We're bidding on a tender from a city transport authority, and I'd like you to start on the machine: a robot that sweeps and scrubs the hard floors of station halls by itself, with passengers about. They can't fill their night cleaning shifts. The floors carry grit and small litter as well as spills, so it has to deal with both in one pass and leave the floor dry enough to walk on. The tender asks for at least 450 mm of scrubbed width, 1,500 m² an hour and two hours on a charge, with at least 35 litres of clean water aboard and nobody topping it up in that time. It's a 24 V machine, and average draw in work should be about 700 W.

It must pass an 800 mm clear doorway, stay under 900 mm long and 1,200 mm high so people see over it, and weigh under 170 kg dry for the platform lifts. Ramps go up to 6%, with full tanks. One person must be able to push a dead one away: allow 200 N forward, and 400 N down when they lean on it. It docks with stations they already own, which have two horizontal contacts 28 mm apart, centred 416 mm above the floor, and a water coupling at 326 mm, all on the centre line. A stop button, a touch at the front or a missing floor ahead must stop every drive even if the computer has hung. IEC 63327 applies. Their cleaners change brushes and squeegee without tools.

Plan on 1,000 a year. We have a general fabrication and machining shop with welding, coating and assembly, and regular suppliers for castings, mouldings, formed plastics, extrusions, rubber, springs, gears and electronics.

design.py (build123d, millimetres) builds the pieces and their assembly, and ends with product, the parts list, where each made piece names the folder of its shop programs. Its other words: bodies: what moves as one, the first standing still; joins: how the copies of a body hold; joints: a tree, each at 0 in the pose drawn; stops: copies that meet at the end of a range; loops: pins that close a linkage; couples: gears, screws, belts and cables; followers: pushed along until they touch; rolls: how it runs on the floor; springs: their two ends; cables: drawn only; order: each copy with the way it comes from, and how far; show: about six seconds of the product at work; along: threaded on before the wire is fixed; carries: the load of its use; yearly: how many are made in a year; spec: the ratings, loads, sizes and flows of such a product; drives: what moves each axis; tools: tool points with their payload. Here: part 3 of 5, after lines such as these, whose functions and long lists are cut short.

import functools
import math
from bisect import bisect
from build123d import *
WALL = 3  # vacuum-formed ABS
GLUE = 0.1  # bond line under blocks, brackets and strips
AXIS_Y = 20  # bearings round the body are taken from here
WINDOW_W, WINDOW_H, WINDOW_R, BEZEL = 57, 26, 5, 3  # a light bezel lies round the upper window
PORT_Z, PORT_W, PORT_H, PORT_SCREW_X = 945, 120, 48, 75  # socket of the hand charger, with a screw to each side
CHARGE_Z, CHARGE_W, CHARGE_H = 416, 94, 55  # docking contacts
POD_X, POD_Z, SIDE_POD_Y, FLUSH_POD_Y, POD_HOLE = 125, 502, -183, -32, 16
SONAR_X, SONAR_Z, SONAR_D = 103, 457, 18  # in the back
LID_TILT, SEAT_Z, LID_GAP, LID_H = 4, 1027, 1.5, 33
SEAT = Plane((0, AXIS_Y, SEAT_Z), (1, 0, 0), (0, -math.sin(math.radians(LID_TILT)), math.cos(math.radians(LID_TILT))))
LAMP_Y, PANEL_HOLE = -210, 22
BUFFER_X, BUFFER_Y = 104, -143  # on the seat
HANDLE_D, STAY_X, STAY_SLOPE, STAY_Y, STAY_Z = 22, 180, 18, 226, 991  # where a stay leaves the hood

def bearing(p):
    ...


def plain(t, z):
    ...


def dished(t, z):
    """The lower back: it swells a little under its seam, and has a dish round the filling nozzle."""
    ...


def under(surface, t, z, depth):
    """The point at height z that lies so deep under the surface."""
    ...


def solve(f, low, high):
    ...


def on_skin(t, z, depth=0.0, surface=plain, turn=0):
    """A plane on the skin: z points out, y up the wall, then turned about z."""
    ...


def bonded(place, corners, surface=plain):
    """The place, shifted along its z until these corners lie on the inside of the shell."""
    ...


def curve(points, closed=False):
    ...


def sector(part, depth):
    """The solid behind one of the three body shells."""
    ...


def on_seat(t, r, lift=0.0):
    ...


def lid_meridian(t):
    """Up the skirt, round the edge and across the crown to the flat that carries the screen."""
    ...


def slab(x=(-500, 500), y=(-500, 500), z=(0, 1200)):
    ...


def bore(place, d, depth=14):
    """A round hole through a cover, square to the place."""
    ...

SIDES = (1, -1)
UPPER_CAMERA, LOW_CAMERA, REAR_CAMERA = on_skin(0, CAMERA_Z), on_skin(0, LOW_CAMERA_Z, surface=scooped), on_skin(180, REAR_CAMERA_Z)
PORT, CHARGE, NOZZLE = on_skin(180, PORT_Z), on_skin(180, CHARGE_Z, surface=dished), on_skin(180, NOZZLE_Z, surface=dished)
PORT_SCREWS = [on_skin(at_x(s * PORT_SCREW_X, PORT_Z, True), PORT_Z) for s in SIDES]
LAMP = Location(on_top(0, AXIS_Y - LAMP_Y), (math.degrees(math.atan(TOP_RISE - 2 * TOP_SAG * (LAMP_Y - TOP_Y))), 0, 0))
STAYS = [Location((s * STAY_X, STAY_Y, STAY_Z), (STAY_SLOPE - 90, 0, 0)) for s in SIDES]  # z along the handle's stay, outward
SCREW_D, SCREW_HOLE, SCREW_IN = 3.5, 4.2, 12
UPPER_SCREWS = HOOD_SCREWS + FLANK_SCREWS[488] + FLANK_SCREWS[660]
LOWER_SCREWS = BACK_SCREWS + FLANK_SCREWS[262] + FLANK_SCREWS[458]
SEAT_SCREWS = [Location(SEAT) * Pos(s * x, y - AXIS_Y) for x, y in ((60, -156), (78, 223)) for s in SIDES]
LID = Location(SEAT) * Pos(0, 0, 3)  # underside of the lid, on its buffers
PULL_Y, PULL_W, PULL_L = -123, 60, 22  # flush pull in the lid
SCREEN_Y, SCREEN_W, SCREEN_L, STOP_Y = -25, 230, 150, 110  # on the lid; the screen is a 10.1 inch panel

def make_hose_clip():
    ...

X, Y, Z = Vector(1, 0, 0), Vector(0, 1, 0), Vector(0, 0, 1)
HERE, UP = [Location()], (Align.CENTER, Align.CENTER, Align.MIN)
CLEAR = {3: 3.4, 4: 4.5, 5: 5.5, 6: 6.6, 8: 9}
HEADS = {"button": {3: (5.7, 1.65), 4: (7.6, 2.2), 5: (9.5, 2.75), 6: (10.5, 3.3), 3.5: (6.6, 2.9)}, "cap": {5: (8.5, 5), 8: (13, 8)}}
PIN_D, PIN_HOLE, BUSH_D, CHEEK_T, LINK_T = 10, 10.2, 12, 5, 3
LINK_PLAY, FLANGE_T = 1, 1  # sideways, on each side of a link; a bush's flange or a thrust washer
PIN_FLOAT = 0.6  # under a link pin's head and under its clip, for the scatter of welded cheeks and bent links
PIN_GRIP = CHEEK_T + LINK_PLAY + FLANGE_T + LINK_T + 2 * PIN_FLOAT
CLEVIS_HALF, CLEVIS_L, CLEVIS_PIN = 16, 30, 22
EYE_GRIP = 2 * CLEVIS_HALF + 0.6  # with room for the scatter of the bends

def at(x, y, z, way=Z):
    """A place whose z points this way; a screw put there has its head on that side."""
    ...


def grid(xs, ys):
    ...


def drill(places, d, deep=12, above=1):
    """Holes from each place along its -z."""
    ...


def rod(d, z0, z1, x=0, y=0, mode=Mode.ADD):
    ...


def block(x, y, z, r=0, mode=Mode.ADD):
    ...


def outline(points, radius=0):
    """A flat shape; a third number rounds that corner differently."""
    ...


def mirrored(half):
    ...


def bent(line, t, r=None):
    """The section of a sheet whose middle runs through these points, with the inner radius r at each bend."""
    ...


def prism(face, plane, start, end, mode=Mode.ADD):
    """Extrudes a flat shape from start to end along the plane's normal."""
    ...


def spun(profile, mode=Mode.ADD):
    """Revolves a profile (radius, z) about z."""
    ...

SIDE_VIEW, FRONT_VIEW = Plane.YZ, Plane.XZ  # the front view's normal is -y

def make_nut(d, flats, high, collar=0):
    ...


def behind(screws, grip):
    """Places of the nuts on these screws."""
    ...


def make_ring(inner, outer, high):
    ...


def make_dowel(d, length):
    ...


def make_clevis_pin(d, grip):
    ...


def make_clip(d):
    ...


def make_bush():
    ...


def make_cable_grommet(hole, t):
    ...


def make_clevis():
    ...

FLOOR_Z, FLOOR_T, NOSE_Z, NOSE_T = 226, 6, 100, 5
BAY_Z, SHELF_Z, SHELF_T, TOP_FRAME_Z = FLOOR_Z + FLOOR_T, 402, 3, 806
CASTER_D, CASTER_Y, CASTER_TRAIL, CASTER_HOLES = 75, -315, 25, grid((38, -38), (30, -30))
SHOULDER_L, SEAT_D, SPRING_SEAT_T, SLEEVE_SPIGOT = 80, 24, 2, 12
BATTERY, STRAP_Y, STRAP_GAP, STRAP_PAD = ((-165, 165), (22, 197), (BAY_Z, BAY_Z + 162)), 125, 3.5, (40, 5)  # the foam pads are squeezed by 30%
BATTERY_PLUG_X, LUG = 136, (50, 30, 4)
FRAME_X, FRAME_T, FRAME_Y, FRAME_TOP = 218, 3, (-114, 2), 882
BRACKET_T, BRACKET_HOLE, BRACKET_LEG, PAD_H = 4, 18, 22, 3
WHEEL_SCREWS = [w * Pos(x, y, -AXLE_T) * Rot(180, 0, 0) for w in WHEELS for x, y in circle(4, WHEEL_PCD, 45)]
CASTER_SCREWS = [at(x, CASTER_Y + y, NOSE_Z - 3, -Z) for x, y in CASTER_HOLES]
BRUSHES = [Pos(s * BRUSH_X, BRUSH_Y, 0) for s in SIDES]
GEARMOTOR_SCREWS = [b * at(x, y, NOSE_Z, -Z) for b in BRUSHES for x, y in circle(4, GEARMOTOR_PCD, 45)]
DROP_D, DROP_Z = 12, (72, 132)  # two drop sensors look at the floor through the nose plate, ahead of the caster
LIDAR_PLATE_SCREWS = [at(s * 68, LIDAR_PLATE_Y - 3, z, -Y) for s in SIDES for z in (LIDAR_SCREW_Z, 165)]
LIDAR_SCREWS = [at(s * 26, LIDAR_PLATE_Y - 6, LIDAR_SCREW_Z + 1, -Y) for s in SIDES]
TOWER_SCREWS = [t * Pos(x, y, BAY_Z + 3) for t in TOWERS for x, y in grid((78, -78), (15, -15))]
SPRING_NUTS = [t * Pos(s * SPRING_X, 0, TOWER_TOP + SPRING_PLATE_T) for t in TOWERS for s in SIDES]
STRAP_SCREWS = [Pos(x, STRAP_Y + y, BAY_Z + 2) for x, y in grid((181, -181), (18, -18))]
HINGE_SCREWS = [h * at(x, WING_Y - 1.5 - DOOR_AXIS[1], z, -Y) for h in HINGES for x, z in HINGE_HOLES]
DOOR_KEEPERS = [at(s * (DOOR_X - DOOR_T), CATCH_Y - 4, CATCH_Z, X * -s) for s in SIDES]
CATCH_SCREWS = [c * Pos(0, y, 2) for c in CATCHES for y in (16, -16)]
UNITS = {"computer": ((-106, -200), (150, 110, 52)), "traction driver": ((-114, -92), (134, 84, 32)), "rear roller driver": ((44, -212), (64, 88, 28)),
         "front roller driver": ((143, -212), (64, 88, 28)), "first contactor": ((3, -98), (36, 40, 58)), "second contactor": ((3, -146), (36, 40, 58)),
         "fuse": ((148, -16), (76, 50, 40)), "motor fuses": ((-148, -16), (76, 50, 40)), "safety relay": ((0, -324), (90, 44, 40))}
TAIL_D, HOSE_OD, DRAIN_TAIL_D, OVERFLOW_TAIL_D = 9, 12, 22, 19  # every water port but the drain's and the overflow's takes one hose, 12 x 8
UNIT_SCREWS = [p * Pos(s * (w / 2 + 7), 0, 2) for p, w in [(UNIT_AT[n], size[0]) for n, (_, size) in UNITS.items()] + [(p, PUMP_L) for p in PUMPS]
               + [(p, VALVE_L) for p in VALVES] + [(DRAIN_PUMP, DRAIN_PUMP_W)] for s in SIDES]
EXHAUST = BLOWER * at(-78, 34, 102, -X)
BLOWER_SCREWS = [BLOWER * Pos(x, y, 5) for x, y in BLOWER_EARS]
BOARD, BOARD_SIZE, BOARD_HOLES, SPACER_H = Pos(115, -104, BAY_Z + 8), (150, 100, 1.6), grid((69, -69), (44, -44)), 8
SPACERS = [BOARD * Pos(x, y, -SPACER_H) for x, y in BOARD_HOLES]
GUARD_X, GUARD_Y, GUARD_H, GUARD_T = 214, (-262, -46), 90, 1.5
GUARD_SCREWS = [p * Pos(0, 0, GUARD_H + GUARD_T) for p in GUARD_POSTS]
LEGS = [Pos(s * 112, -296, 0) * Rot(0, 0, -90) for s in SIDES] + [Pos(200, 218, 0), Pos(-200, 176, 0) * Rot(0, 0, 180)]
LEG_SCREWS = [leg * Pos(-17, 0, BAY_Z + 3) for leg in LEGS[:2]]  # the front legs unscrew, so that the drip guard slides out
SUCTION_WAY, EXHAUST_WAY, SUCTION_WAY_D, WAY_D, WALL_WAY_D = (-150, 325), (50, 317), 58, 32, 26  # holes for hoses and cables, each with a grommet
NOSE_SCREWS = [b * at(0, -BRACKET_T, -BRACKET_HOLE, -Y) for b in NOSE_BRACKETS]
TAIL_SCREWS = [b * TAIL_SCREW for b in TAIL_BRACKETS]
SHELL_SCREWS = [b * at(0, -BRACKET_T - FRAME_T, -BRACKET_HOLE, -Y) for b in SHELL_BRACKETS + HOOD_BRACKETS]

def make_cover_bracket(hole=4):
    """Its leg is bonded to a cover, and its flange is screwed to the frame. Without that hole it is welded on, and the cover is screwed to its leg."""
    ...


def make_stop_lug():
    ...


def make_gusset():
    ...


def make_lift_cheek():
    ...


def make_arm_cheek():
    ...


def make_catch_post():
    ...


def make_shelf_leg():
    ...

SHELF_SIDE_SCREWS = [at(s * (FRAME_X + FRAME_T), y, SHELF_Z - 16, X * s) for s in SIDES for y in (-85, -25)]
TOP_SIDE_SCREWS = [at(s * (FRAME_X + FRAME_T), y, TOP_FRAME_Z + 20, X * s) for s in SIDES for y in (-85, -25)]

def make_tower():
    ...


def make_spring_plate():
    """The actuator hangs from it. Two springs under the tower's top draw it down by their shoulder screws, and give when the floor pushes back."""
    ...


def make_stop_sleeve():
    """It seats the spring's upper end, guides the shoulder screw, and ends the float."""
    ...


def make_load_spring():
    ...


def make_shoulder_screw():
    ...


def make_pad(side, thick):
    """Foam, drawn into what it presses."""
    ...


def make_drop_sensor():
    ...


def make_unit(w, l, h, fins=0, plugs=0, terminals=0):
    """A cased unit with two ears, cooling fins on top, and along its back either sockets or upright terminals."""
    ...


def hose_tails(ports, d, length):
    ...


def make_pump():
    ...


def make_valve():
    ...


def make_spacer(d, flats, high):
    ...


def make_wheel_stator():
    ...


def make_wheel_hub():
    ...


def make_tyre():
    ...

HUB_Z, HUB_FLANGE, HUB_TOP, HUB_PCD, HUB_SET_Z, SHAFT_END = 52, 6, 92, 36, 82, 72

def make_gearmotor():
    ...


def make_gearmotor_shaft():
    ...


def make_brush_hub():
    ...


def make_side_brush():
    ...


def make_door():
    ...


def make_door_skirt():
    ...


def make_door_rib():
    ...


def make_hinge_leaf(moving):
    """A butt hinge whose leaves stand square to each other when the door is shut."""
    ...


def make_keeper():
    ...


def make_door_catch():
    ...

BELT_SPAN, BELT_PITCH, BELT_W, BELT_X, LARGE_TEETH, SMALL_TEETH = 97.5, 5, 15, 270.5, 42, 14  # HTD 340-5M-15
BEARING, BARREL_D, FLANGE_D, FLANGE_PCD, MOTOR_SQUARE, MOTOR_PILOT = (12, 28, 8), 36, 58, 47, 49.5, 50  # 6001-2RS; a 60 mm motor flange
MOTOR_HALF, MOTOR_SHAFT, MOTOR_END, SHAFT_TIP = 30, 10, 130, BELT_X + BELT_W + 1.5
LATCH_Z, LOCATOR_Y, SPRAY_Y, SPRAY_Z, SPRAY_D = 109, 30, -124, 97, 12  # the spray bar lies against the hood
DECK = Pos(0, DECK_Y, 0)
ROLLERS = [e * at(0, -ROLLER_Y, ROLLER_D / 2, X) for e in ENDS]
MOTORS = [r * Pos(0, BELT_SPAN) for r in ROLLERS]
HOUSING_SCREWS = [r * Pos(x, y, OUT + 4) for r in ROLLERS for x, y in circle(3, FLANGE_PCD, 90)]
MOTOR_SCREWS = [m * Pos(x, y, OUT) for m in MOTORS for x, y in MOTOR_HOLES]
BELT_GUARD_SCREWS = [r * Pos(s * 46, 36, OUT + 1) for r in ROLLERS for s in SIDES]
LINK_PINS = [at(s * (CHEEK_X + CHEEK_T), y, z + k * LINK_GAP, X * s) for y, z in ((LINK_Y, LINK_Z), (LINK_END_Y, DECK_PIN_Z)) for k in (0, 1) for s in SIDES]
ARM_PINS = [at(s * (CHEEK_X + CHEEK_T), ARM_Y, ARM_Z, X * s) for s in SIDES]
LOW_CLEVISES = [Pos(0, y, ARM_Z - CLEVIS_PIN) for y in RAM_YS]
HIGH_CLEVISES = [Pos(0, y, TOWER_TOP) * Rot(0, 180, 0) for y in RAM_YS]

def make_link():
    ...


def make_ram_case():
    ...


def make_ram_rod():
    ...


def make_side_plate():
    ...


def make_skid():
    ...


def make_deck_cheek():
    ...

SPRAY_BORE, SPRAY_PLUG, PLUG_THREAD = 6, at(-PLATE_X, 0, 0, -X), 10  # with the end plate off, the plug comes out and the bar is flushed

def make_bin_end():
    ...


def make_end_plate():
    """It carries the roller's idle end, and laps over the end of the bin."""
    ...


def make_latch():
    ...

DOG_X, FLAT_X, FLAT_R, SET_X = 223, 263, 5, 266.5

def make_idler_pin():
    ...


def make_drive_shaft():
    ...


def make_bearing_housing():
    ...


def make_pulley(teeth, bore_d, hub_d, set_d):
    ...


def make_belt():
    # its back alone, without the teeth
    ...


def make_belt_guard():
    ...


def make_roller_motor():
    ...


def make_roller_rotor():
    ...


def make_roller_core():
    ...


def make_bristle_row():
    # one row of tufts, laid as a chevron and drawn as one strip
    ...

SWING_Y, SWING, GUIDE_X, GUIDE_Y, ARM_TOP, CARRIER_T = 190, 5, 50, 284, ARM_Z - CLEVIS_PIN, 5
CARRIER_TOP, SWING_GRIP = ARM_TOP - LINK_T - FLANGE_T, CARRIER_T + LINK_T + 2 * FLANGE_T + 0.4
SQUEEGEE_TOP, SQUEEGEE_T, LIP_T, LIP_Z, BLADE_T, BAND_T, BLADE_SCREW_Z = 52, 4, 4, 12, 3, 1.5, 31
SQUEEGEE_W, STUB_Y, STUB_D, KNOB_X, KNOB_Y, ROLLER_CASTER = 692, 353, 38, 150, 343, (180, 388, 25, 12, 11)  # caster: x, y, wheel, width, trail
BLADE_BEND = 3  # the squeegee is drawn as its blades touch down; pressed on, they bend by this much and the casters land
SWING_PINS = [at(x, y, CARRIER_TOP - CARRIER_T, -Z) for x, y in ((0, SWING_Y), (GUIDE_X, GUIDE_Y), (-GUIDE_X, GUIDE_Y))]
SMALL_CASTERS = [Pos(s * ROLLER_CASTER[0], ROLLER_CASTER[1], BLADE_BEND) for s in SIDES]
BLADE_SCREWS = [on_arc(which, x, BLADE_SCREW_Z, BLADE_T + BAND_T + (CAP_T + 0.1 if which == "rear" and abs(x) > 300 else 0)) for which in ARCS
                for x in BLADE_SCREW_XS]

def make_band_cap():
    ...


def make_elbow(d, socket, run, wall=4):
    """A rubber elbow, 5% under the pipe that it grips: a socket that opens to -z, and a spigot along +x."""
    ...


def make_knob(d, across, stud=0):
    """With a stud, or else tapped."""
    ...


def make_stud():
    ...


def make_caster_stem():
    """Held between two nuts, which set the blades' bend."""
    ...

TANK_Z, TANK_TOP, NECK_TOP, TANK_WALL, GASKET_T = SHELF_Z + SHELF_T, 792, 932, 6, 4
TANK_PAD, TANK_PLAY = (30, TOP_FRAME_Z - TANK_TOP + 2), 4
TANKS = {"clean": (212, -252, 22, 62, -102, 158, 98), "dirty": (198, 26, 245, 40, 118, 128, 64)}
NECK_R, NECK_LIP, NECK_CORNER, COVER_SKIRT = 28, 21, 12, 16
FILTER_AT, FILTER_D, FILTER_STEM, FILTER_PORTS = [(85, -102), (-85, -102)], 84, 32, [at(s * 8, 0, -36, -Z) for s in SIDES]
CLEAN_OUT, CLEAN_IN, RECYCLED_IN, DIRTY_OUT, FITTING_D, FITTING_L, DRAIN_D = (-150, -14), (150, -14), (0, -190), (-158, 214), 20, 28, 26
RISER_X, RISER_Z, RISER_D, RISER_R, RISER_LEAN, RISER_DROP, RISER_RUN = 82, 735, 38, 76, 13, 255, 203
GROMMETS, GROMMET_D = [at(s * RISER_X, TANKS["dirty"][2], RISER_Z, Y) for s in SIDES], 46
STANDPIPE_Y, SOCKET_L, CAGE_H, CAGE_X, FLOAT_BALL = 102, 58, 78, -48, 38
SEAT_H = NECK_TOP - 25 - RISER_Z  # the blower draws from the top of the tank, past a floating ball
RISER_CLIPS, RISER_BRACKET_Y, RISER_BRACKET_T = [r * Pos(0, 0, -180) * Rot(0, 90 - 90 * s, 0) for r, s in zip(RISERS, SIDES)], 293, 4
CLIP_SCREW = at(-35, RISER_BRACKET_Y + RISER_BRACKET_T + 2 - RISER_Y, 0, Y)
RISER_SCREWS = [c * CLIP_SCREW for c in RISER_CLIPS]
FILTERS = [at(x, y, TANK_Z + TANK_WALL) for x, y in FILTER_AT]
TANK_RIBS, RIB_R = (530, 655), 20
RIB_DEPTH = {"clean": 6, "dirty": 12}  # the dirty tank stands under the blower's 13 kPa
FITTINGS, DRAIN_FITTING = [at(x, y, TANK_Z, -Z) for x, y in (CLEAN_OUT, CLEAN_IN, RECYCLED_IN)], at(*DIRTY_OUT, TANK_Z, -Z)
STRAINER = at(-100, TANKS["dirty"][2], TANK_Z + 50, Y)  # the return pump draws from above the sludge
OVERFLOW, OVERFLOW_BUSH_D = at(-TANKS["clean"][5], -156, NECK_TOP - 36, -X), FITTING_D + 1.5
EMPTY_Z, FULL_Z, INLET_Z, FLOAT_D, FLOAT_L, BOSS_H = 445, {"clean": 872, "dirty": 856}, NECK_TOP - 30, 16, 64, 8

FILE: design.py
BOSSES = [at(0, TANKS["clean"][1], EMPTY_Z, -Y), at(60, TANKS["dirty"][4] + TANKS["dirty"][6], FULL_Z["dirty"], Y),
          at(0, TANKS["clean"][4] - TANKS["clean"][6], FULL_Z["clean"], -Y)]
FLOATS = [b * Pos(0, 0, BOSS_H) for b in BOSSES]
TANK_LUGS = ([Pos(s * 70, TANKS["clean"][1] - TANK_PLAY - LUG[2] / 2, TANK_Z) for s in SIDES]
             + [Pos(s * (TANKS["dirty"][0] + TANK_PLAY + LUG[2] / 2), 136, TANK_Z) * Rot(0, 0, 90) for s in SIDES])
COVERS = {which: Pos(0, size[4], NECK_TOP + GASKET_T) for which, size in TANKS.items()}
COVER_KNOBS = [COVERS["clean"] * Pos(s * (TANKS["clean"][5] - 15), 0, WALL) for s in SIDES]
TANK_HOLES = {"clean": [(at(x, y, TANK_Z, -Z), FILTER_STEM) for x, y in FILTER_AT] + [(p, FITTING_D) for p in (*FITTINGS, *BOSSES[::2], OVERFLOW)],
              "dirty": [(DRAIN_FITTING, DRAIN_D), (STRAINER, FITTING_D), (BOSSES[1], FITTING_D)]}
PULL_PITCH, COVER_RISE, COVER_DIP, WASHER_T = 96, 7, 3, 0.8
VENT, VENT_D = Pos(0, 28, WALL + COVER_RISE - COVER_DIP), 3  # in the clean tank's cover
GASKET_FREE = {"clean": 6, "dirty": GASKET_T}  # knobs squeeze the one by a third, the vacuum the other
PULLS = [c * Pos(0, 0, WALL + COVER_RISE - COVER_DIP) for c in COVERS.values()]
PULL_SCREWS = [p * at(s * PULL_PITCH / 2, 0, -WALL - WASHER_T, -Z) for p in PULLS for s in SIDES]
TANK_PADS = [Pos(s * x, y, TOP_FRAME_Z) for x, y in ((180, -150), (180, -40), (158, 85), (158, 175)) for s in SIDES]
SPINE_HALF, SPINE_Y, SPINE_T, LID_AXIS, LID_OPEN = 46, 252, 3, (282, 1050), 85
GOOSE_TURN, GOOSE_W, HINGE_T = -58, 15, 5  # the arm of the lid's hinge, which meets the heads of two screws when the lid is open
TOP_T, SEAT_T, HANDLE_PLATE_T = 4, 4, 5
TOP_FLANGE_Y = (-106, 124)  # the top frame's side flanges run back beside the handle plates, and take the handle's load to the side frames
LID_STOP = Vector(*LID_AXIS) + Vector(12, -GOOSE_W / 2 - HEADS["cap"][5][0] / 2).rotate(Axis.Z, GOOSE_TURN + LID_TILT - LID_OPEN)
LID_STOPS = [at(s * (SPINE_HALF - SPINE_T), LID_STOP.X, LID_STOP.Y, X * -s) for s in SIDES]
SHELF_SCREWS = [leg * Pos(-17, 0, SHELF_Z + SHELF_T) for leg in LEGS[:2]]
SPINE_SCREWS = [at(s * 24, SPINE_Y + SPINE_T, TOP_FRAME_Z + 20, Y) for s in SIDES]


@functools.cache
def tank_body(which, depth=0):
    half, y0, y1, corner, neck_y, neck_w, neck_l = TANKS[which]
    with BuildPart() as tank:
        block((depth - half, half - depth), (y0 + depth, y1 - depth), (TANK_Z + depth, TANK_TOP - depth), corner - depth)
        fillet(tank.edges().filter_by(Plane.XY), 14 - depth)
        block((depth - neck_w, neck_w - depth), (neck_y - neck_l + depth, neck_y + neck_l - depth), (TANK_TOP - depth, NECK_TOP - depth), NECK_R - depth)
        fillet(tank.edges().group_by(Axis.Z)[-1], 8 - depth)
        shoulder = [f for f in tank.faces().filter_by(Plane.XY) if f.inner_wires()][0]
        fillet(shoulder.inner_wires()[0].edges(), 4 + depth)
        drill([at(half, y, z, X) for y, z in grid((y0 + RIB_DEPTH[which] - RIB_R, y1 - RIB_DEPTH[which] + RIB_R), TANK_RIBS)], 2 * (RIB_R + depth), 2 * half)
        if which == "dirty":
            grooves = [f for f in tank.faces().filter_by(GeomType.CYLINDER) if f.bounding_box().size.X > half and TANK_Z + 50 < f.center().Z < TANK_TOP - 50]
            fillet([e for f in grooves for e in f.edges()], 8 - depth)
    return tank.part


def make_tank(which):
    *_, neck_y, neck_w, neck_l = TANKS[which]
    with BuildPart() as tank:
        add(tank_body(which))
        add(tank_body(which, TANK_WALL), mode=Mode.SUBTRACT)
        block((NECK_LIP - neck_w, neck_w - NECK_LIP), (neck_y - neck_l + NECK_LIP, neck_y + neck_l - NECK_LIP), (NECK_TOP - 10, NECK_TOP + 1), NECK_CORNER,
              Mode.SUBTRACT)
        for place, d in TANK_HOLES[which]:
            drill([place], d + 0.5, TANK_WALL + 2)
        drill(COVER_KNOBS if which == "clean" else GROMMETS, 6 if which == "clean" else GROMMET_D, 13 if which == "clean" else TANK_WALL + 2)
    return tank.part


@functools.cache
def cover_body(which, depth=0):
    """A tank cover: a skirt round the neck, and a raised field that is dished again under the handle."""
    w, l = (v + WALL + 2.5 for v in TANKS[which][5:])
    with BuildPart() as cover:
        with BuildSketch(Plane.XY.offset(-24)):
            RectangleRounded(2 * (w - depth + 0.5), 2 * (l - depth + 0.5), NECK_R + 6 - depth)
        extrude(amount=24 + WALL - depth, taper=3)
        fillet(cover.edges().group_by(Axis.Z)[-1], 7 - depth)
        slant, field = depth * math.tan(math.radians(15)), l * 0.34
        for inset, z, rise, corner, mode in ((field + slant, WALL - depth, COVER_RISE, 30 - slant, Mode.ADD),
                (field + 22 - slant, WALL + COVER_RISE - depth, -COVER_DIP, 12 + slant, Mode.SUBTRACT)):
            with BuildSketch(Plane.XY.offset(z)):
                RectangleRounded(2 * (w - inset), 2 * (l - inset), corner)
            extrude(amount=rise, taper=60, mode=mode)
    return cover.part


def make_tank_cover(which):
    with BuildPart() as cover:
        add(cover_body(which))
        add([cover_body(which, WALL), slab(z=(-30, -COVER_SKIRT))], mode=Mode.SUBTRACT)
        drill([Pos(s * PULL_PITCH / 2, 0, WALL + COVER_RISE) for s in SIDES], CLEAR[4])
        if which == "clean":
            drill([COVERS[which].inverse() * p for p in COVER_KNOBS], CLEAR[5])
            drill([VENT], VENT_D)
    return cover.part


def make_gasket(which):
    w, l = TANKS[which][5:]
    with BuildPart() as gasket:
        block((3 - w, w - 3), (3 - l, l - 3), (-GASKET_FREE[which], 0), NECK_R - 3)
        block((11.5 - w, w - 11.5), (14 - l, l - 14), (-GASKET_FREE[which], 0), NECK_R - 12, Mode.SUBTRACT)
    return gasket.part


def make_insert():
    with BuildPart() as insert:
        rod(6, -TANK_WALL, 0)
        drill(HERE, 5)
    return insert.part


def make_pull():
    with BuildPart() as pull:
        prism(bent([(-PULL_PITCH / 2, 0), (-PULL_PITCH / 2, 21), (PULL_PITCH / 2, 21), (PULL_PITCH / 2, 0)], 7, 3), FRONT_VIEW, -6, 6)
        drill([Pos(s * PULL_PITCH / 2, 0, 10) for s in SIDES], 4, 10, 0)
    return pull.part


BASKET_X, BASKET_DEPTH = (-52, 6), 300


def make_basket():
    # three sides and the floor are mesh, which is drawn as sheet; the side toward the blower's intake is sheet, and stops the spray
    (x0, x1), half = BASKET_X, TANKS["dirty"][6] - NECK_LIP
    with BuildPart() as basket:
        block((x0, x1), (1.5 - half, half - 1.5), (-BASKET_DEPTH, 0), 4)
        block((x0, x1), (-half - 6, half + 6), (0, 1), 4)
        block((x0 + 1, x1 - 1), (2.5 - half, half - 2.5), (1 - BASKET_DEPTH, 1), 3, Mode.SUBTRACT)
        add(Solid.make_cylinder(3.5, 2 * half - 4, Plane((x1 - 17, 2 - half, -6), z_dir=Y)))
        drill([at(x0, STANDPIPE_Y - TANKS["dirty"][4], INLET_Z - NECK_TOP, -X)], RISER_D + 2, 2)
    return basket.part


def piped(corners, outer, inner):
    """A pipe that starts along -y."""
    for size, mode in ((outer, Mode.ADD), (inner, Mode.SUBTRACT)):
        with BuildLine(mode=Mode.PRIVATE) as path:
            FilletPolyline(*corners, radius=RISER_D / 2 + 4)
        with BuildSketch(Plane(corners[0], z_dir=-Y), mode=Mode.PRIVATE) as section:
            Circle(size / 2)
        sweep(section.sketch, path.line, mode=mode)


def make_swan_neck():
    """It leads the dirty water up past the highest level, and sideways into the strainer basket."""
    with BuildPart() as neck:
        piped([(0, SOCKET_L, 0), (0, 0, 0), (0, 0, INLET_Z - RISER_Z), (RISER_X + BASKET_X[0] - 1.5, 0, INLET_Z - RISER_Z)], RISER_D + 6, RISER_D - 2)
    return neck.part


def make_shut_off():
    """Water or thick foam lifts the ball in its cage, and the suction draws it on to its seat. The screen round the cage is left out"""
    r, low = RISER_D / 2 + 3, SEAT_H - CAGE_H
    with BuildPart() as unit:
        piped([(0, SOCKET_L, 0), (0, 0, 0), (0, 0, SEAT_H)], 2 * r, RISER_D - 0.08)
        block((CAGE_X - r - 0.5, r + 0.5), (-r - 0.5, r + 0.5), (SEAT_H, SEAT_H + 24), 12)
        rod(2 * r, low, SEAT_H, CAGE_X)
        rod(FLOAT_BALL + 2, low + 2, SEAT_H, CAGE_X, mode=Mode.SUBTRACT)
        block((CAGE_X - r + 1.5, r - 1.5), (1.5 - r, r - 1.5), (SEAT_H + 2, SEAT_H + 22), 10, Mode.SUBTRACT)
        drill([Pos(x, 0, SEAT_H + 2) for x in (0, CAGE_X)], FLOAT_BALL - 6, 2)
        for x, y in ((r + 1, 9), (9, r + 1)):
            block((CAGE_X - x, CAGE_X + x), (-y, y), (low + 6, SEAT_H - 3), mode=Mode.SUBTRACT)
    return unit.part


def make_float_ball():
    with BuildPart() as ball:
        Sphere(FLOAT_BALL / 2)
    return ball.part


def make_pipe_clamp():
    r = RISER_D / 2 + 3
    with BuildPart() as clamp:
        add(make_ring(2 * r, 2 * r + 1.6, 12))
        block((-9, 9), (-r - 9, -r - 0.4), (1, 11), 3)
    return clamp.part


def make_riser_clip():
    r, foot = RISER_D / 2, CLIP_SCREW.position.Y - 1
    with BuildPart() as clip:
        prism(bent([(-r - 1.2, 0), (-r - 1.2, foot), (-44, foot)], 2), Plane.XY, -8, 8)
        rod(2 * r + 5, -8, 8)
        rod(2 * r, -8, 8, mode=Mode.SUBTRACT)
        drill([CLIP_SCREW], CLEAR[5], 2)
    return clip.part


def make_riser_bracket():
    z = RISER_SCREWS[0].position.Z
    with BuildPart() as bracket:
        prism(outline(mirrored([(108, z - 15), (108, z + 15)]), 6), FRONT_VIEW, -RISER_BRACKET_Y - RISER_BRACKET_T, -RISER_BRACKET_Y)
        drill(RISER_SCREWS, 5)
    return bracket.part


def make_filter():
    """The water comes up one tail into the bowl, passes the pleats from outside, and leaves by the core and the other tail. Its inside is left out"""
    r = FILTER_D / 2
    with BuildPart() as housing:
        spun([(0, -18), (FILTER_STEM / 2, -18), (FILTER_STEM / 2, 0), (r, 0), (r, 290), (r + 3, 290), (r + 3, 320, 6), (0, 320)])
        hose_tails(FILTER_PORTS, TAIL_D, 18)
    return housing.part


def weld_flange(spigot, bore_d, high):
    spun([(bore_d / 2, -TANK_WALL), (spigot / 2, -TANK_WALL), (spigot / 2, 0), (spigot / 2 + 4, 0), (spigot / 2 + 4, high), (bore_d / 2, high)])


def make_fitting(spigot=FITTING_D, tail=TAIL_D, finger=0):
    """A hose tail; with a finger of mesh, which is drawn as a tube, it is a strainer"""
    with BuildPart() as fitting:
        weld_flange(spigot, tail - 3, 6)
        add(make_ring(tail - 3, tail, FITTING_L))
        if finger:
            spun([(0, -finger), (9, -finger, 3), (9, -TANK_WALL), (8, -TANK_WALL), (8, 1 - finger), (0, 1 - finger)])
    return fitting.part


def make_float_boss():
    with BuildPart() as boss:
        weld_flange(FITTING_D, FLOAT_D, BOSS_H)
    return boss.part


def make_float_switch():
    with BuildPart() as switch:
        spun([(0, -FLOAT_L), (7.5, -FLOAT_L, 3), (7.5, -28), (4, -28), (4, -16), (8, -14), (8, 0), (12, 0), (12, 6), (5, 6), (5, 12), (0, 12)])
    return switch.part


def make_grommet():
    with BuildPart() as grommet:
        inner, outer = RISER_D / 2 - 0.5, GROMMET_D / 2 + 0.7  # squeezed between the pipe and the tank
        spun([(inner, -12), (outer - 2, -12), (outer, -8), (outer, 0), (outer + 4, 0), (outer + 4, 4), (inner, 4)])
    return grommet.part


def make_riser():
    with BuildPart() as pipe:
        with BuildLine(SIDE_VIEW) as path:
            FilletPolyline((0, -RISER_DROP), (0, 0), (-RISER_RUN, 0), radius=RISER_R)
        with BuildSketch(Plane.XY.offset(-RISER_DROP)):
            Circle(RISER_D / 2)
            Circle(RISER_D / 2 - 1.5, mode=Mode.SUBTRACT)
        sweep(path=path.line)
    return pipe.part


def make_shelf():
    x, z = FRAME_X - SHELF_T / 2 - 0.1, SHELF_Z + SHELF_T / 2
    with BuildPart() as shelf:
        prism(bent([(-x, z - 30), (-x, z), (x, z), (x, z - 30)], SHELF_T), FRONT_VIEW, -10, 215)
        prism(bent([(-x, z + 30), (-x, z), (x, z), (x, z + 30)], SHELF_T), FRONT_VIEW, -215, -24)  # turned up here, to let the battery pass
        flat = x - 1.5 * SHELF_T
        prism(outline(mirrored([(132, -304, 10), (flat - 4, -225, 10), (flat - 4, 246, 20), (66, 246, 6), (66, 298, 8)])), Plane.XY, SHELF_Z, SHELF_Z + SHELF_T)
        for spots, d in ((FILTER_AT, 60), ((CLEAN_OUT, CLEAN_IN, RECYCLED_IN), 42), ([DIRTY_OUT], 48)):
            drill([Pos(x, y, TANK_Z) for x, y in spots], d)
        drill(SHELF_SCREWS + SHELF_SIDE_SCREWS, CLEAR[6])
    return shelf.part


def make_spine():
    x, y, (pin_y, pin_z) = SPINE_HALF - SPINE_T / 2, SPINE_Y + SPINE_T / 2, LID_AXIS
    with BuildPart() as spine:
        prism(bent([(-x, RISER_BRACKET_Y), (-x, y), (x, y), (x, RISER_BRACKET_Y)], SPINE_T), Plane.XY, TANK_Z, pin_z + 8)
        prism(outline([(240, TANK_Z), (300, TANK_Z), (300, pin_z - 20), (pin_y + 8, pin_z - 10), (pin_y + 8, pin_z + 8, 7.5), (pin_y - 23, pin_z + 8, 7.5),
                       (pin_y - 23, 990, 1.5), (240, 990)]), SIDE_VIEW, -60, 60, Mode.INTERSECT)
        drill([at(60, pin_y, pin_z, X)], 6.2, 120)
        drill(SPINE_SCREWS, CLEAR[4])
        drill(LID_STOPS, 5.3, 4)
    return spine.part


PORT_INSIDE = Plane(PORT_SCREWS[0]).offset(-WALL - 0.25)
PORT_BRACKETS = [Location(Plane((0, PORT_INSIDE.origin.Y, PORT_INSIDE.origin.Z), X * s, (X * s).cross(PORT_INSIDE.z_dir))) for s in SIDES]


def make_port_bracket():
    """It ties the upper back shell to the spine, beside the charging socket."""
    t, face = SPINE_T, Plane(PORT_BRACKETS[0].inverse() * Location(PORT_INSIDE))
    along = face.z_dir.cross(Z)
    foot = [face.origin - face.z_dir * (t / 2) + along * u for u in (-12, 9)]
    with BuildPart() as bracket:
        prism(bent([(SPINE_HALF + t / 2, -62), (SPINE_HALF + t / 2, -30), *((p.X, p.Y) for p in foot)], t), Plane.XY, -9, 9)
        drill([Location(face)], 4, t + 0.5)
    return bracket.part


def make_seat_bracket():
    """Two tabs carry the back of the hood. The top frame passes between its lower edge and the tanks' necks."""
    y, low, top = SPINE_Y - SEAT_T / 2, NECK_TOP + 38, lambda v: on_seat(180, v - AXIS_Y, -WALL - SEAT_T / 2).Z
    with BuildPart() as bracket:
        prism(bent([(y, low), (y, top(y)), (212, top(212))], SEAT_T), SIDE_VIEW, -92, 92)
        prism(outline(mirrored([(92, low, 20), (92, 1060), (62, 1060), (62, low + 20, 8)])), FRONT_VIEW, -260, -200, Mode.INTERSECT)
        drill(SEAT_SCREWS[2:], 4)
    return bracket.part


def make_top_frame():
    t, play = TOP_T, TANK_PLAY
    x, z, back = FRAME_X - t / 2 - 0.1, TOP_FRAME_Z + t / 2, SPINE_Y - t / 2 - 0.1
    with BuildPart() as frame:
        prism(outline(mirrored([(175, -224, 20), (x - 2 * t, -150, 20), (x - 2 * t, TOP_FLANGE_Y[1], 0), (180, 140, 20), (180, 205, 30),
                                (110, back - 2 * t, 20)])), Plane.XY, TOP_FRAME_Z, TOP_FRAME_Z + t)
        prism(bent([(-x, z + 28), (-x, z), (x, z), (x, z + 28)], t), FRONT_VIEW, -TOP_FLANGE_Y[1], -TOP_FLANGE_Y[0])
        prism(bent([(back - 20, z), (back, z), (back, z + 28)], t), SIDE_VIEW, -40, 40)
        for *_, y, w, l in TANKS.values():
            block((-w - play, w + play), (y - l - play, y + l + play), (TOP_FRAME_Z - 1, TOP_FRAME_Z + t + 1), NECK_R + play, Mode.SUBTRACT)
        with BuildSketch(Plane.XY.offset(TOP_FRAME_Z)):  # notches that pass the bosses on the necks
            with Locations([(b.position.X, b.position.Y) for b in BOSSES[1:]]):
                RectangleRounded(FITTING_D + 8 + 2 * play, 2 * (BOSS_H + play), play)
        extrude(amount=t, dir=Z, mode=Mode.SUBTRACT)
        drill(TOP_SIDE_SCREWS, CLEAR[6], 9)
        drill(SPINE_SCREWS, 4, 9)
    return frame.part


# ---------------------------------------------------------------- handle
RING_R, RING_Y, RING_SLOPE, RING_SPAN, HANDLE_WALL, STAY_IN, STAY_BOLTS = 238, 150, 6, 166, 1.5, 200, (-180, -125)
MEET_Y = RING_Y + math.sqrt(RING_R ** 2 - STAY_X ** 2) * math.cos(math.radians(RING_SLOPE))
MEET = Vector(STAY_X, MEET_Y, STAY_Z + (MEET_Y - STAY_Y) * math.tan(math.radians(STAY_SLOPE)))  # the stay's axis meets the ring's
RING = Pos(0, RING_Y, MEET.Z - (MEET_Y - RING_Y) * math.tan(math.radians(RING_SLOPE))) * Rot(RING_SLOPE, 0, 0)
RING_ENDS = [RING * Rot(0, 0, -s * RING_SPAN / 2) * at(0, RING_R, 0, X * s) for s in SIDES]
HANDLE_PLATE_X = STAY_X - HANDLE_D / 2 - HANDLE_PLATE_T
HANDLE_BOLTS = [p * at(-s * (HANDLE_D / 2 + HANDLE_PLATE_T), 0, u, X * -s) for s, p in zip(SIDES, STAYS) for u in STAY_BOLTS]


def cope(side):
    """The place where a hole saw notches the stay for the ring."""
    local = RING.inverse() * Pos(side * MEET.X, MEET.Y, MEET.Z)
    radial = Vector(local.position.X, local.position.Y).normalized()
    return STAYS[side < 0].inverse() * RING * Location(Plane(radial * (RING_R - 1.6), z_dir=Z.cross(radial) * side))


def make_handle():
    with BuildPart() as handle:
        with BuildSketch(Plane(origin=(0, 0, 0), x_dir=(math.sin(math.radians(RING_SPAN / 2)), math.cos(math.radians(RING_SPAN / 2)), 0),
                               z_dir=(math.cos(math.radians(RING_SPAN / 2)), -math.sin(math.radians(RING_SPAN / 2)), 0))):
            with Locations((RING_R, 0)):
                Circle(HANDLE_D / 2)
                Circle(HANDLE_D / 2 - HANDLE_WALL, mode=Mode.SUBTRACT)
        revolve(axis=Axis.Z, revolution_arc=RING_SPAN)
    return handle.part


COPE_D = 23
STAY_OUT = (MEET_Y - STAY_Y) / math.cos(math.radians(STAY_SLOPE)) - 7


def make_handle_stay(side=1):
    """Solid bar, so that its bolts can be drawn tight."""
    with BuildPart() as stay:
        rod(HANDLE_D, -STAY_IN, STAY_OUT)
        drill([cope(side)], COPE_D, 40, 40)
        drill([at(20, 0, u, X) for u in STAY_BOLTS], CLEAR[6], 40)
    return stay.part


def make_handle_plug():
    with BuildPart() as plug:
        tight = HANDLE_D / 2 - HANDLE_WALL + 0.04
        spun([(0, -7), (tight - 1, -7), (tight, -5), (tight, 0), (HANDLE_D / 2, 0), (HANDLE_D / 2, 9, 8), (0, 9)])
    return plug.part


def make_handle_plate():
    low, high = (p.position for p in HANDLE_BOLTS[:2])
    with BuildPart() as plate:
        prism(outline([(low.Y - 40, TOP_FRAME_Z + TOP_T, 1), (high.Y + 55, TOP_FRAME_Z + TOP_T, 1), (high.Y + 12, high.Z + 18, 10),
                       (low.Y - 16, low.Z + 9, 10)]), SIDE_VIEW, -HANDLE_PLATE_T / 2, HANDLE_PLATE_T / 2)
        drill([at(HANDLE_PLATE_T / 2, p.Y, p.Z, X) for p in (low, high)], CLEAR[6])
    return plate.part


STAY_COLLARS = [on_skin(s * (t := solve(lambda t: plain(t, STAY_Z).X - STAY_X, 180, 90)),
                        STAY_Z + (plain(t, STAY_Z).Y - STAY_Y) * math.tan(math.radians(STAY_SLOPE))) for s in SIDES]


def make_stay_collar(side=1):
    """An oval rubber grommet that lies on the hood round the stay."""
    place = STAY_COLLARS[side < 0]
    with BuildPart() as collar:
        with BuildSketch(Plane(place).offset(-12)):
            Ellipse(39, 21)
        extrude(amount=24)
        pads = []
        for h in (-26, 0, 26):
            z, angles = place.position.Z + h, [bearing(place.position) + a for a in range(-12, 13, 4)]
            inner, outer = ([under(plain, t, z, -d) for t in angles] for d in (GLUE, 2.5))
            pads.append(Wire([curve(inner), Edge.make_line(inner[-1], outer[-1]), curve(outer[::-1]), Edge.make_line(outer[0], inner[0])]))
        add(Solid.make_loft(pads), mode=Mode.INTERSECT)
        add(bore(STAYS[side < 0], HANDLE_D + 0.1, 45), mode=Mode.SUBTRACT)
    return collar.part

# ---------------------------------------------------------------- the lid's liner, hinge and gas spring
LINER_T, NECK_X, GOOSE_R, GOOSE_Y = 3, SPINE_HALF - SPINE_T - 0.5, (37, 53), (150, 224)  # GOOSE_Y: the hinge's web, on the lid
LID_SCREWS = [LID * Pos(x, y, LINER_T) for x, y in grid((23, -23), (162, 212))]
LINER_WAYS = [LID * Pos(s * 68, 172, LINER_T) for s in SIDES]
LID_PINS = [at(s * SPINE_HALF, *LID_AXIS, X * s) * Rot(0, 0, 180) for s in SIDES]
LID_GRIP = SPINE_T + 0.5 + HINGE_T + 0.4
LID_POST = (16, LID_H - WALL - GLUE - LINER_T)
# These posts carry the lid's top, most closely round the stop button
LID_POSTS = [LID * Pos(x, y, LINER_T) for x, y in (*mirrored([(62, -122), (30, 86), (98, 100)]), (0, 138))]
POST_SCREWS = [p * at(0, 0, -LINER_T, -Z) for p in LID_POSTS]
LID_CATCH_Y = -181
STRUT_CLEVISES = [Pos(0, 207, TOP_FRAME_Z + TOP_T), LID * Pos(0, 187, -HINGE_T) * Rot(0, 180, 0)]
STRUT_FOOT, STRUT_HEAD = ((c * Pos(0, 0, CLEVIS_PIN)).position for c in STRUT_CLEVISES)
STRUT, STRUT_L = Location(Plane(STRUT_FOOT, X, STRUT_HEAD - STRUT_FOOT)), (STRUT_HEAD - STRUT_FOOT).length
OPEN_HEAD = Vector(0, *LID_AXIS) + (STRUT_HEAD - Vector(0, *LID_AXIS)).rotate(Axis.X, -LID_OPEN)
STRUT_STROKE = (OPEN_HEAD - STRUT_FOOT).length - STRUT_L
EYE_PINS = [at(CLEVIS_HALF, p.Y, p.Z, X) for p in [(c * Pos(0, 0, CLEVIS_PIN)).position for c in HIGH_CLEVISES + LOW_CLEVISES + STRUT_CLEVISES]]
BUFFERS = [Location(SEAT) * Pos(s * BUFFER_X, BUFFER_Y - AXIS_Y, 3) for s in SIDES]


def make_lid_liner():
    with BuildPart() as liner:
        with BuildSketch():
            add(Face(Wire([curve([Vector(p.X, p.Y) for p in [lid_skirt(t) for t in range(-180, 180, 6)]], True)])))
        extrude(amount=LINER_T, dir=Z)
        drill([LID.inverse() * p for p in LID_SCREWS], CLEAR[5])
        drill([LID.inverse() * p for p in POST_SCREWS], SCREW_HOLE)
        drill([LID.inverse() * p for p in LINER_WAYS], WALL_WAY_D)
    return liner.part


def lid_skirt(t):
    """Just inside the lid's skirt, at the top of the liner."""
    def point(t):
        foot, top = ((LID.inverse() * Pos(p)).position for p in lid_meridian(t)[:3:2])
        return foot + (top - foot) * ((LINER_T - foot.Z) / (top.Z - foot.Z))
    return point(t) - (point(t + 0.1) - point(t - 0.1)).cross(Z).normalized() * (WALL + 0.6)


def make_lid_hinge():
    """Two goosenecks reach round under the hood's rim to the pins."""
    pin = (LID.inverse() * Pos(0, *LID_AXIS)).position
    t, x, (inner, outer) = HINGE_T, NECK_X - HINGE_T / 2, GOOSE_R
    with BuildPart() as hinge:
        prism(bent([(-x, -32), (-x, -t / 2), (x, -t / 2), (x, -32)], t), FRONT_VIEW, -GOOSE_Y[1], -GOOSE_Y[1] + 26)
        block((1.5 * t + 1 - x, x - 1.5 * t - 1), GOOSE_Y, (-t, 0))
        with BuildSketch(SIDE_VIEW) as neck:
            with Locations((pin.Y, pin.Z)):
                Circle(outer)
                Circle(inner, mode=Mode.SUBTRACT)
            add(outline([(pin.Y, pin.Z), (pin.Y - 10, -2.6 * t), (GOOSE_Y[1] - 20, -2.6 * t), (GOOSE_Y[1] - 20, -70),
                         (pin.Y + 70 * math.tan(math.radians(90 + GOOSE_TURN)), pin.Z - 70)]), mode=Mode.INTERSECT)
            with Locations(Pos(pin.Y, pin.Z) * Rot(0, 0, GOOSE_TURN) * Pos((outer - 8) / 2, 0)):
                SlotCenterToCenter(outer - 8, GOOSE_W)
            with Locations((pin.Y, pin.Z)):
                Circle(3.1, mode=Mode.SUBTRACT)
        for s in SIDES:
            prism(neck.sketch_local, SIDE_VIEW, s * x - t / 2, s * x + t / 2)
        drill([LID.inverse() * p for p in LID_SCREWS], 5)
    return hinge.part


def strut_eye(z):
    add(Solid.make_cylinder(9, 2 * (CLEVIS_HALF - LINK_T - 0.3), Plane((-CLEVIS_HALF + LINK_T + 0.3, 0, z), z_dir=X)))
    drill([at(20, 0, z, X)], PIN_D + 0.06, 40)


def make_strut_rod():
    with BuildPart() as piston:
        rod(8, 0, 42 + STRUT_STROKE)
        rod(14.9, 36 + STRUT_STROKE, 42 + STRUT_STROKE)
        strut_eye(0)
    return piston.part


def make_strut_case():
    with BuildPart() as case:
        spun([(4.04, 26), (9, 26), (9, STRUT_L - 18), (5, STRUT_L - 14), (5, STRUT_L), (0, STRUT_L), (0, 46 + STRUT_STROKE), (7.5, 46 + STRUT_STROKE),
              (7.5, 36), (4.04, 36)])
        strut_eye(STRUT_L)
    return case.part


def make_screen():
    with BuildPart() as screen:
        block((-SCREEN_W / 2, SCREEN_W / 2), (-SCREEN_L / 2, SCREEN_L / 2), (-WALL - 14, -WALL - GLUE), 8)
        block((5.3 - SCREEN_W / 2, SCREEN_W / 2 - 5.3), (5.3 - SCREEN_L / 2, SCREEN_L / 2 - 5.3), (-WALL - 1, 0), 6)
    return screen.part


def make_stop_plate():
    with BuildPart() as plate:
        block((-42, 42), (-24, 24), (0, 2), 8)
        drill([Pos(0, 0, 2)], PANEL_HOLE + 0.3)
    return plate.part


def make_stop_button():
    with BuildPart() as button:
        spun([(0, -26), (PANEL_HOLE / 2 - 1, -26), (PANEL_HOLE / 2 - 0.05, -14), (PANEL_HOLE / 2 - 0.05, 2), (13, 2), (13, 4), (7, 4), (7, 8), (12.5, 8),
              (12.5, 14, 2), (0, 15)])
    return button.part


def make_lid_post():
    side, high = LID_POST
    with BuildPart() as post:
        block((-side / 2, side / 2), (-side / 2, side / 2), (0, high))
        drill([at(0, 0, 0, -Z)], BLOCK_PILOT, high)
    return post.part


def make_lid_pull():
    """A flush cup; the fingers hook under its front lip."""
    w, l = PULL_W / 2 - 0.2, PULL_L / 2 - 0.2
    with BuildPart() as cup:
        block((-w, w), (-l, l), (-18, 0), 6)
        block((-w - 3, w + 3), (-l - 3, l + 3), (0, 0.8), 8)
        block((1.5 - w, w - 1.5), (1.5 - l, l - 1.5), (-16.5, -2), 4.5, Mode.SUBTRACT)
        block((1.5 - w, w - 1.5), (5 - l, l - 1.5), (-2, 1), 4.5, Mode.SUBTRACT)
    return cup.part


def make_lid_catch():
    with BuildPart() as catch:
        block((-20, 20), (-7.5, 7.5), (-2, 0), 3)
    return catch.part


def make_buffer():
    with BuildPart() as buffer:
        rod(10, -PAD_H, 0)
    return buffer.part


# ---------------------------------------------------------------- sensors and fittings in the covers
CAMERA_BACK, CAMERA_HOLES, CAMERA_GAP = 22, 20, 1.5  # a soft seal fills the gap round each camera, and takes up the scatter of the formed hood
FRONT_CAMERAS = [UPPER_CAMERA, LOW_CAMERA]
CAMERA_SCREWS = [c * at(s * CAMERA_HOLES, 0, -CAMERA_BACK - 2, -Z) for c in FRONT_CAMERAS for s in SIDES]
SEAM_SCREWS = [p * Pos(0, 0, max(Plane(p).to_local_coords(q).Z for u in (-3, 3) for v in [(p * Pos(u, 0)).position]
                                 for q in [(dished if p in LOWER_SCREWS else plain)(bearing(v), v.Z)])) for p in UPPER_SCREWS + LOWER_SCREWS]
BLOCK, BLOCK_HOLE_AT, BLOCK_PILOT = (34, 16, 10), 8, 2.8
BLOCK_CORNERS = grid((-BLOCK_HOLE_AT, BLOCK[0] - BLOCK_HOLE_AT), (BLOCK[1] / 2, -BLOCK[1] / 2))
SEAM_BLOCKS = [bonded(p, BLOCK_CORNERS) * Pos(0, 0, GLUE / 2) for p in UPPER_SCREWS] + [bonded(p, BLOCK_CORNERS, dished) for p in LOWER_SCREWS]


def make_seam_block():
    with BuildPart() as piece:
        block((-BLOCK_HOLE_AT, BLOCK[0] - BLOCK_HOLE_AT), (-BLOCK[1] / 2, BLOCK[1] / 2), (-BLOCK[2], 0))
        drill(HERE, BLOCK_PILOT)
    return piece.part


def window_shape(grow):
    return outline(mirrored([(WINDOW_W / 2 + grow, s * (WINDOW_H / 2 + grow)) for s in SIDES]), WINDOW_R + grow)


def make_camera_seal(bezel=0):
    """Drawn a little into the window and the camera, which squeeze it."""
    with BuildPart() as seal:
        prism(window_shape(bezel + 0.15), Plane.XY, -6, -1 + 0.2 * bezel)
        prism(window_shape(-CAMERA_GAP - (0.6 if bezel else 0.35)), Plane.XY, -6, 0, Mode.SUBTRACT)
        if bezel:
            with BuildSketch(Plane.XY.offset(-1)):
                add(window_shape(0))
            extrude(amount=0.2 * bezel, dir=Z, taper=-75, mode=Mode.SUBTRACT)
    return seal.part


def make_camera():
    with BuildPart() as camera:
        prism(window_shape(-CAMERA_GAP), Plane.XY, -CAMERA_BACK, -1)
        for x, d in ((-18, 6), (-9, 5), (0, 6), (9, 5), (18, 6)):
            rod(d, -2, -1, x, mode=Mode.SUBTRACT)
        drill([at(s * CAMERA_HOLES, 0, -CAMERA_BACK, -Z) for s in SIDES], 3, 7)
    return camera.part


def make_camera_bracket():
    """It hangs under the lid's seat and backs both cameras."""
    planes = [SEAT.offset(-WALL - 1), *(Plane(c).offset(-CAMERA_BACK - 1) for c in FRONT_CAMERAS)]
    spot = lambda plane, v: (plane.from_local_coords((0, v)).Y, plane.from_local_coords((0, v)).Z)
    knee = solve(lambda v: planes[2].to_local_coords(planes[1].from_local_coords((0, v))).Z, -90, 0)
    with BuildPart() as bracket:
        prism(bent([spot(planes[0], -166), spot(planes[0], -205), spot(planes[1], 28), spot(planes[1], knee), spot(planes[2], -14)], 2), SIDE_VIEW, -74, 74)
        drill(CAMERA_SCREWS, CLEAR[3], 3)
        drill(SEAT_SCREWS[:2], CLEAR[4])
        drill([c * Pos(0, 0, -CAMERA_BACK) for c in FRONT_CAMERAS], 12, 3)
    return bracket.part


def make_pod(proud):
    """Twin ultrasonic heads in one housing."""
    with BuildPart() as pod:
        with BuildSketch(Plane.XY.offset(0.1)):
            SlotOverall(54 if proud > 2 else 50, 31 if proud > 2 else 24)
        extrude(amount=proud, taper=25)
        rod(POD_HOLE - 0.1, -16, 0.1)
        for s in SIDES:
            add(Pos(s * 11, 0, proud - 0.6) * make_ring(15, 16.6, 1), mode=Mode.SUBTRACT)
    return pod.part


def make_sonar():
    with BuildPart() as sonar:
        spun([(0, -18), (SONAR_D / 2 - 0.05, -18), (SONAR_D / 2 - 0.05, 0.1), (11.5, 0.1), (11, 2), (8, 2), (8, 1.2), (0, 1.2)])
    return sonar.part


def make_lamp():
    with BuildPart() as lamp:
        spun([(0, -20), (PANEL_HOLE / 2 - 0.05, -20), (PANEL_HOLE / 2 - 0.05, 0.1), (18, 0.1), (17, 3), (15, 3), (15, 21, 14.9), (0, 21)])
    return lamp.part


def make_socket():
    """The hand charger's socket and the mains switch, under a rubber flap."""
    with BuildPart() as socket:
        with BuildSketch():
            RectangleRounded(PORT_W, PORT_H, 20)
        extrude(amount=-8)
        extrude(socket.faces().sort_by(Axis.Z)[-1], amount=4)
        add(sector("upper back", 0).moved(PORT.inverse() * Pos(0, 0.15, 0)), mode=Mode.SUBTRACT)
        block((15.2 - PORT_W / 2, PORT_W / 2 - 15.2), (9.2 - PORT_H / 2, PORT_H / 2 - 9.2), (-30, 1), 12)
        block((-0.6, 0.6), (-18, 18), (3, 5), mode=Mode.SUBTRACT)
    return socket.part


def make_charge_block():
    with BuildPart() as base:
        block((-CHARGE_W / 2, CHARGE_W / 2), (-CHARGE_H / 2, CHARGE_H / 2), (0.15, 6), 5)
        for s in SIDES:
            rod(13.9, -20, 1, s * 24)
    return base.part


def make_charge_bar():
    with BuildPart() as bar:
        block((2 - CHARGE_W / 2, CHARGE_W / 2 - 2), (-7.5, 7.5), (6, 10), 3)
    return bar.part


def make_nozzle():
    with BuildPart() as nozzle:
        spun([(3, -28), (TAIL_D / 2, -28), (TAIL_D / 2, -12), (5.95, -12), (5.95, 0.1), (9, 0.1), (9, 12), (7.5, 14), (3, 14)])
    return nozzle.part


# ---------------------------------------------------------------- where the copies stand
def moved(places, *shift):
    return [p * Pos(*shift) for p in places]


BUSHES = moved(LINK_PINS + ARM_PINS, 0, 0, -CHEEK_T - LINK_PLAY - FLANGE_T) + moved(SWING_PINS[:1], 0, 0, -CARRIER_T - FLANGE_T)
PIVOT_PINS = moved(LINK_PINS + ARM_PINS, 0, 0, PIN_FLOAT)
LONG_PINS = PIVOT_PINS + SWING_PINS
WHEEL_AXLES = [at(0, CASTER_Y + CASTER_TRAIL, CASTER_D / 2, X)] + [c * at(0, ROLLER_CASTER[4], ROLLER_CASTER[2] / 2, X) for c in SMALL_CASTERS]
STOP = LID * Pos(0, STOP_Y, LID_H + GLUE)
SCREWS = {
    "Screw M3x6": {"lidar": LIDAR_SCREWS, "board": moved(SPACERS, 0, 0, SPACER_H + BOARD_SIZE[2]), "camera": CAMERA_SCREWS},
    "Screw M4x8": {"hinge": HINGE_SCREWS, "catch": CATCH_SCREWS, "unit": UNIT_SCREWS, "guard": GUARD_SCREWS, "nose": NOSE_SCREWS, "shell": SHELL_SCREWS,
                   "rear seat": SEAT_SCREWS[2:], "housing": HOUSING_SCREWS, "belt guard": BELT_GUARD_SCREWS, "spine": SPINE_SCREWS,
                   "tail": TAIL_SCREWS, "port": PORT_SCREWS},
    "Screw M4x10": {"gearmotor": GEARMOTOR_SCREWS, "motor": MOTOR_SCREWS, "pull": PULL_SCREWS, "front seat": SEAT_SCREWS[:2]},
    "Thumb screw": {"blade": BLADE_SCREWS},
    "Screw M5x8": {"lid": LID_SCREWS, "riser": RISER_SCREWS},
    "Screw M5x10": {"lidar plate": LIDAR_PLATE_SCREWS, "blower": BLOWER_SCREWS}, "Stop screw": {"lid stop": LID_STOPS},
    "Screw M6x10": {"tower": TOWER_SCREWS, "strap": STRAP_SCREWS, "leg": LEG_SCREWS},
    "Screw M6x12": {"shelf": SHELF_SCREWS + SHELF_SIDE_SCREWS, "wheel": WHEEL_SCREWS},
    "Screw M6x16": {"top frame": TOP_SIDE_SCREWS},
    "Screw M6x35": {"handle": HANDLE_BOLTS}, "Screw M8x16": {"caster": CASTER_SCREWS}, "Cover screw": {"seam": SEAM_SCREWS, "post": POST_SCREWS},
    "Set screw M5": {"brush hub": [b * at(11.5, 0, HUB_SET_Z, X) for b in BRUSHES], "large pulley": [r * at(FLAT_R + 8, 0, SET_X, X) for r in ROLLERS]},
    "Set screw M4": {"small pulley": [m * at(MOTOR_SHAFT / 2 + 4.5, 0, SET_X, X) for m in MOTORS]},
    "Flushing plug": {"spray bar": [DECK * Pos(0, SPRAY_Y, SPRAY_Z) * SPRAY_PLUG]}}
SCREW_PLACES = {name: [p for group in groups.values() for p in group] for name, groups in SCREWS.items()}
CASTER_NUTS = moved(SMALL_CASTERS, 0, 0, SQUEEGEE_TOP - BLADE_BEND)
TOP_NUTS = behind(TOP_SIDE_SCREWS, FRAME_T + TOP_T + 0.1)
NUTS = behind(HANDLE_BOLTS, HANDLE_D + HANDLE_PLATE_T) + CASTER_NUTS + SPRING_NUTS + TOP_NUTS
WELD_NUTS = {5: behind(LIDAR_PLATE_SCREWS, 6),
             6: behind(SHELF_SCREWS, SHELF_T + 3) + behind(SHELF_SIDE_SCREWS, FRAME_T + SHELF_T + 0.1),
             8: behind(CASTER_SCREWS, 3 + NOSE_T)}
BACK_NUTS = behind(FILTERS, TANK_WALL)
KEEPERS = DOOR_KEEPERS + [LID * Pos(0, LID_CATCH_Y, -PAD_H)]
PANEL_NUTS = [p * Pos(0, 0, -WALL - sag) * Rot(180, 0, 0) for p, sag in ((STOP, GLUE), (LAMP, 0.15))]
ELBOWS = [Pos(0, STUB_Y, SQUEEGEE_TOP + 52) * Rot(0, 0, 180), Location(Plane((*EXHAUST_WAY, EXHAUST.position.Z), -Z, -X))]

if __name__ == "__main__":
    hose_clip = make_hose_clip()
    seam_block = make_seam_block()
    cover_bracket = make_cover_bracket()
    nose_bracket = make_cover_bracket(CLEAR[4])
    tail_bracket = make_cover_bracket(None)
    stop_lug = make_stop_lug()
    gusset = make_gusset()
    floor_grommet = make_cable_grommet(WAY_D, FLOOR_T)
    hose_grommet = make_cable_grommet(SUCTION_WAY_D, FLOOR_T)
    wall_grommet = make_cable_grommet(WALL_WAY_D, 3)
    lift_cheek = make_lift_cheek()
    arm_cheek = make_arm_cheek()
    catch_post = make_catch_post()
    shelf_leg = make_shelf_leg()
    tower = make_tower()
    spring_plate = make_spring_plate()
    load_spring = make_load_spring()
    stop_sleeve = make_stop_sleeve()
    spring_washer = make_ring(8.4, SEAT_D, SPRING_SEAT_T)
    shoulder_screw = make_shoulder_screw()
    clevis = make_clevis()
    guard_post = make_spacer(4, 7, GUARD_H)
    drop_sensor = make_drop_sensor()
    sensor_nut = make_nut(DROP_D, 18, 6)
    roller_driver = make_unit(*UNITS["front roller driver"][1], 5, 0, 3)
    contactor = make_unit(*UNITS["first contactor"][1])
    strap_pad = make_pad(*STRAP_PAD)
    tank_pad = make_pad(*TANK_PAD)
    water_valve = make_valve()
    board_spacer = make_spacer(3, 5.5, SPACER_H)
    pump = make_pump()
    wheel_stator = make_wheel_stator()
    wheel_hub = make_wheel_hub()
    tyre = make_tyre()
    side_brush_motor = make_gearmotor()
    side_brush_shaft = make_gearmotor_shaft()
    brush_hub = make_brush_hub()
    side_brush = make_side_brush()
    door = make_door()
    door_skirt = make_door_skirt()
    door_rib = make_door_rib()
    fixed_hinge_leaf = make_hinge_leaf(False)
    moving_hinge_leaf = make_hinge_leaf(True)
    door_catch = make_door_catch()
    keeper = make_keeper()
    lift_link = make_link()
    bush = make_bush()
    link_pin = make_clevis_pin(PIN_D, PIN_GRIP)
    swing_pin = make_clevis_pin(PIN_D, SWING_GRIP)
    thrust_washer = make_ring(PIN_D + 0.2, 2 * PIN_D, FLANGE_T)
    eye_pin = make_clevis_pin(PIN_D, EYE_GRIP)
    clip = make_clip(PIN_D)
    actuator_case = make_ram_case()
    actuator_rod = make_ram_rod()
    deck_side_plate = make_side_plate()
    deck_cheek = make_deck_cheek()
    skid = make_skid()
    bin_end = make_bin_end()
    end_plate = make_end_plate()
    idler_pin = make_idler_pin()
    locating_pin = make_dowel(6, 10)
    latch_screw = make_latch()
    bearing_housing = make_bearing_housing()
    bearing_outer_ring = make_ring(17.2, *BEARING[1:])
    bearing_inner_ring = make_ring(BEARING[0], 17.1, BEARING[2])
    drive_shaft = make_drive_shaft()
    drive_pin = make_dowel(5, 30)
    large_pulley = make_pulley(LARGE_TEETH, 12, 28, 5)
    small_pulley = make_pulley(SMALL_TEETH, MOTOR_SHAFT, MOTOR_SHAFT + 10, 4)
    belt = make_belt()
    belt_guard = make_belt_guard()
    roller_motor = make_roller_motor()
    roller_rotor = make_roller_rotor()
    roller_core = make_roller_core()
    bristle_row = make_bristle_row()
    band_cap = make_band_cap()
    elbow = make_elbow(STUB_D - 2, 40, 70)
    squeegee_stud = make_stud()
    squeegee_knob = make_knob(8, 40)
    thumb_screw = make_knob(4, 12, 10)
    small_caster_stem = make_caster_stem()
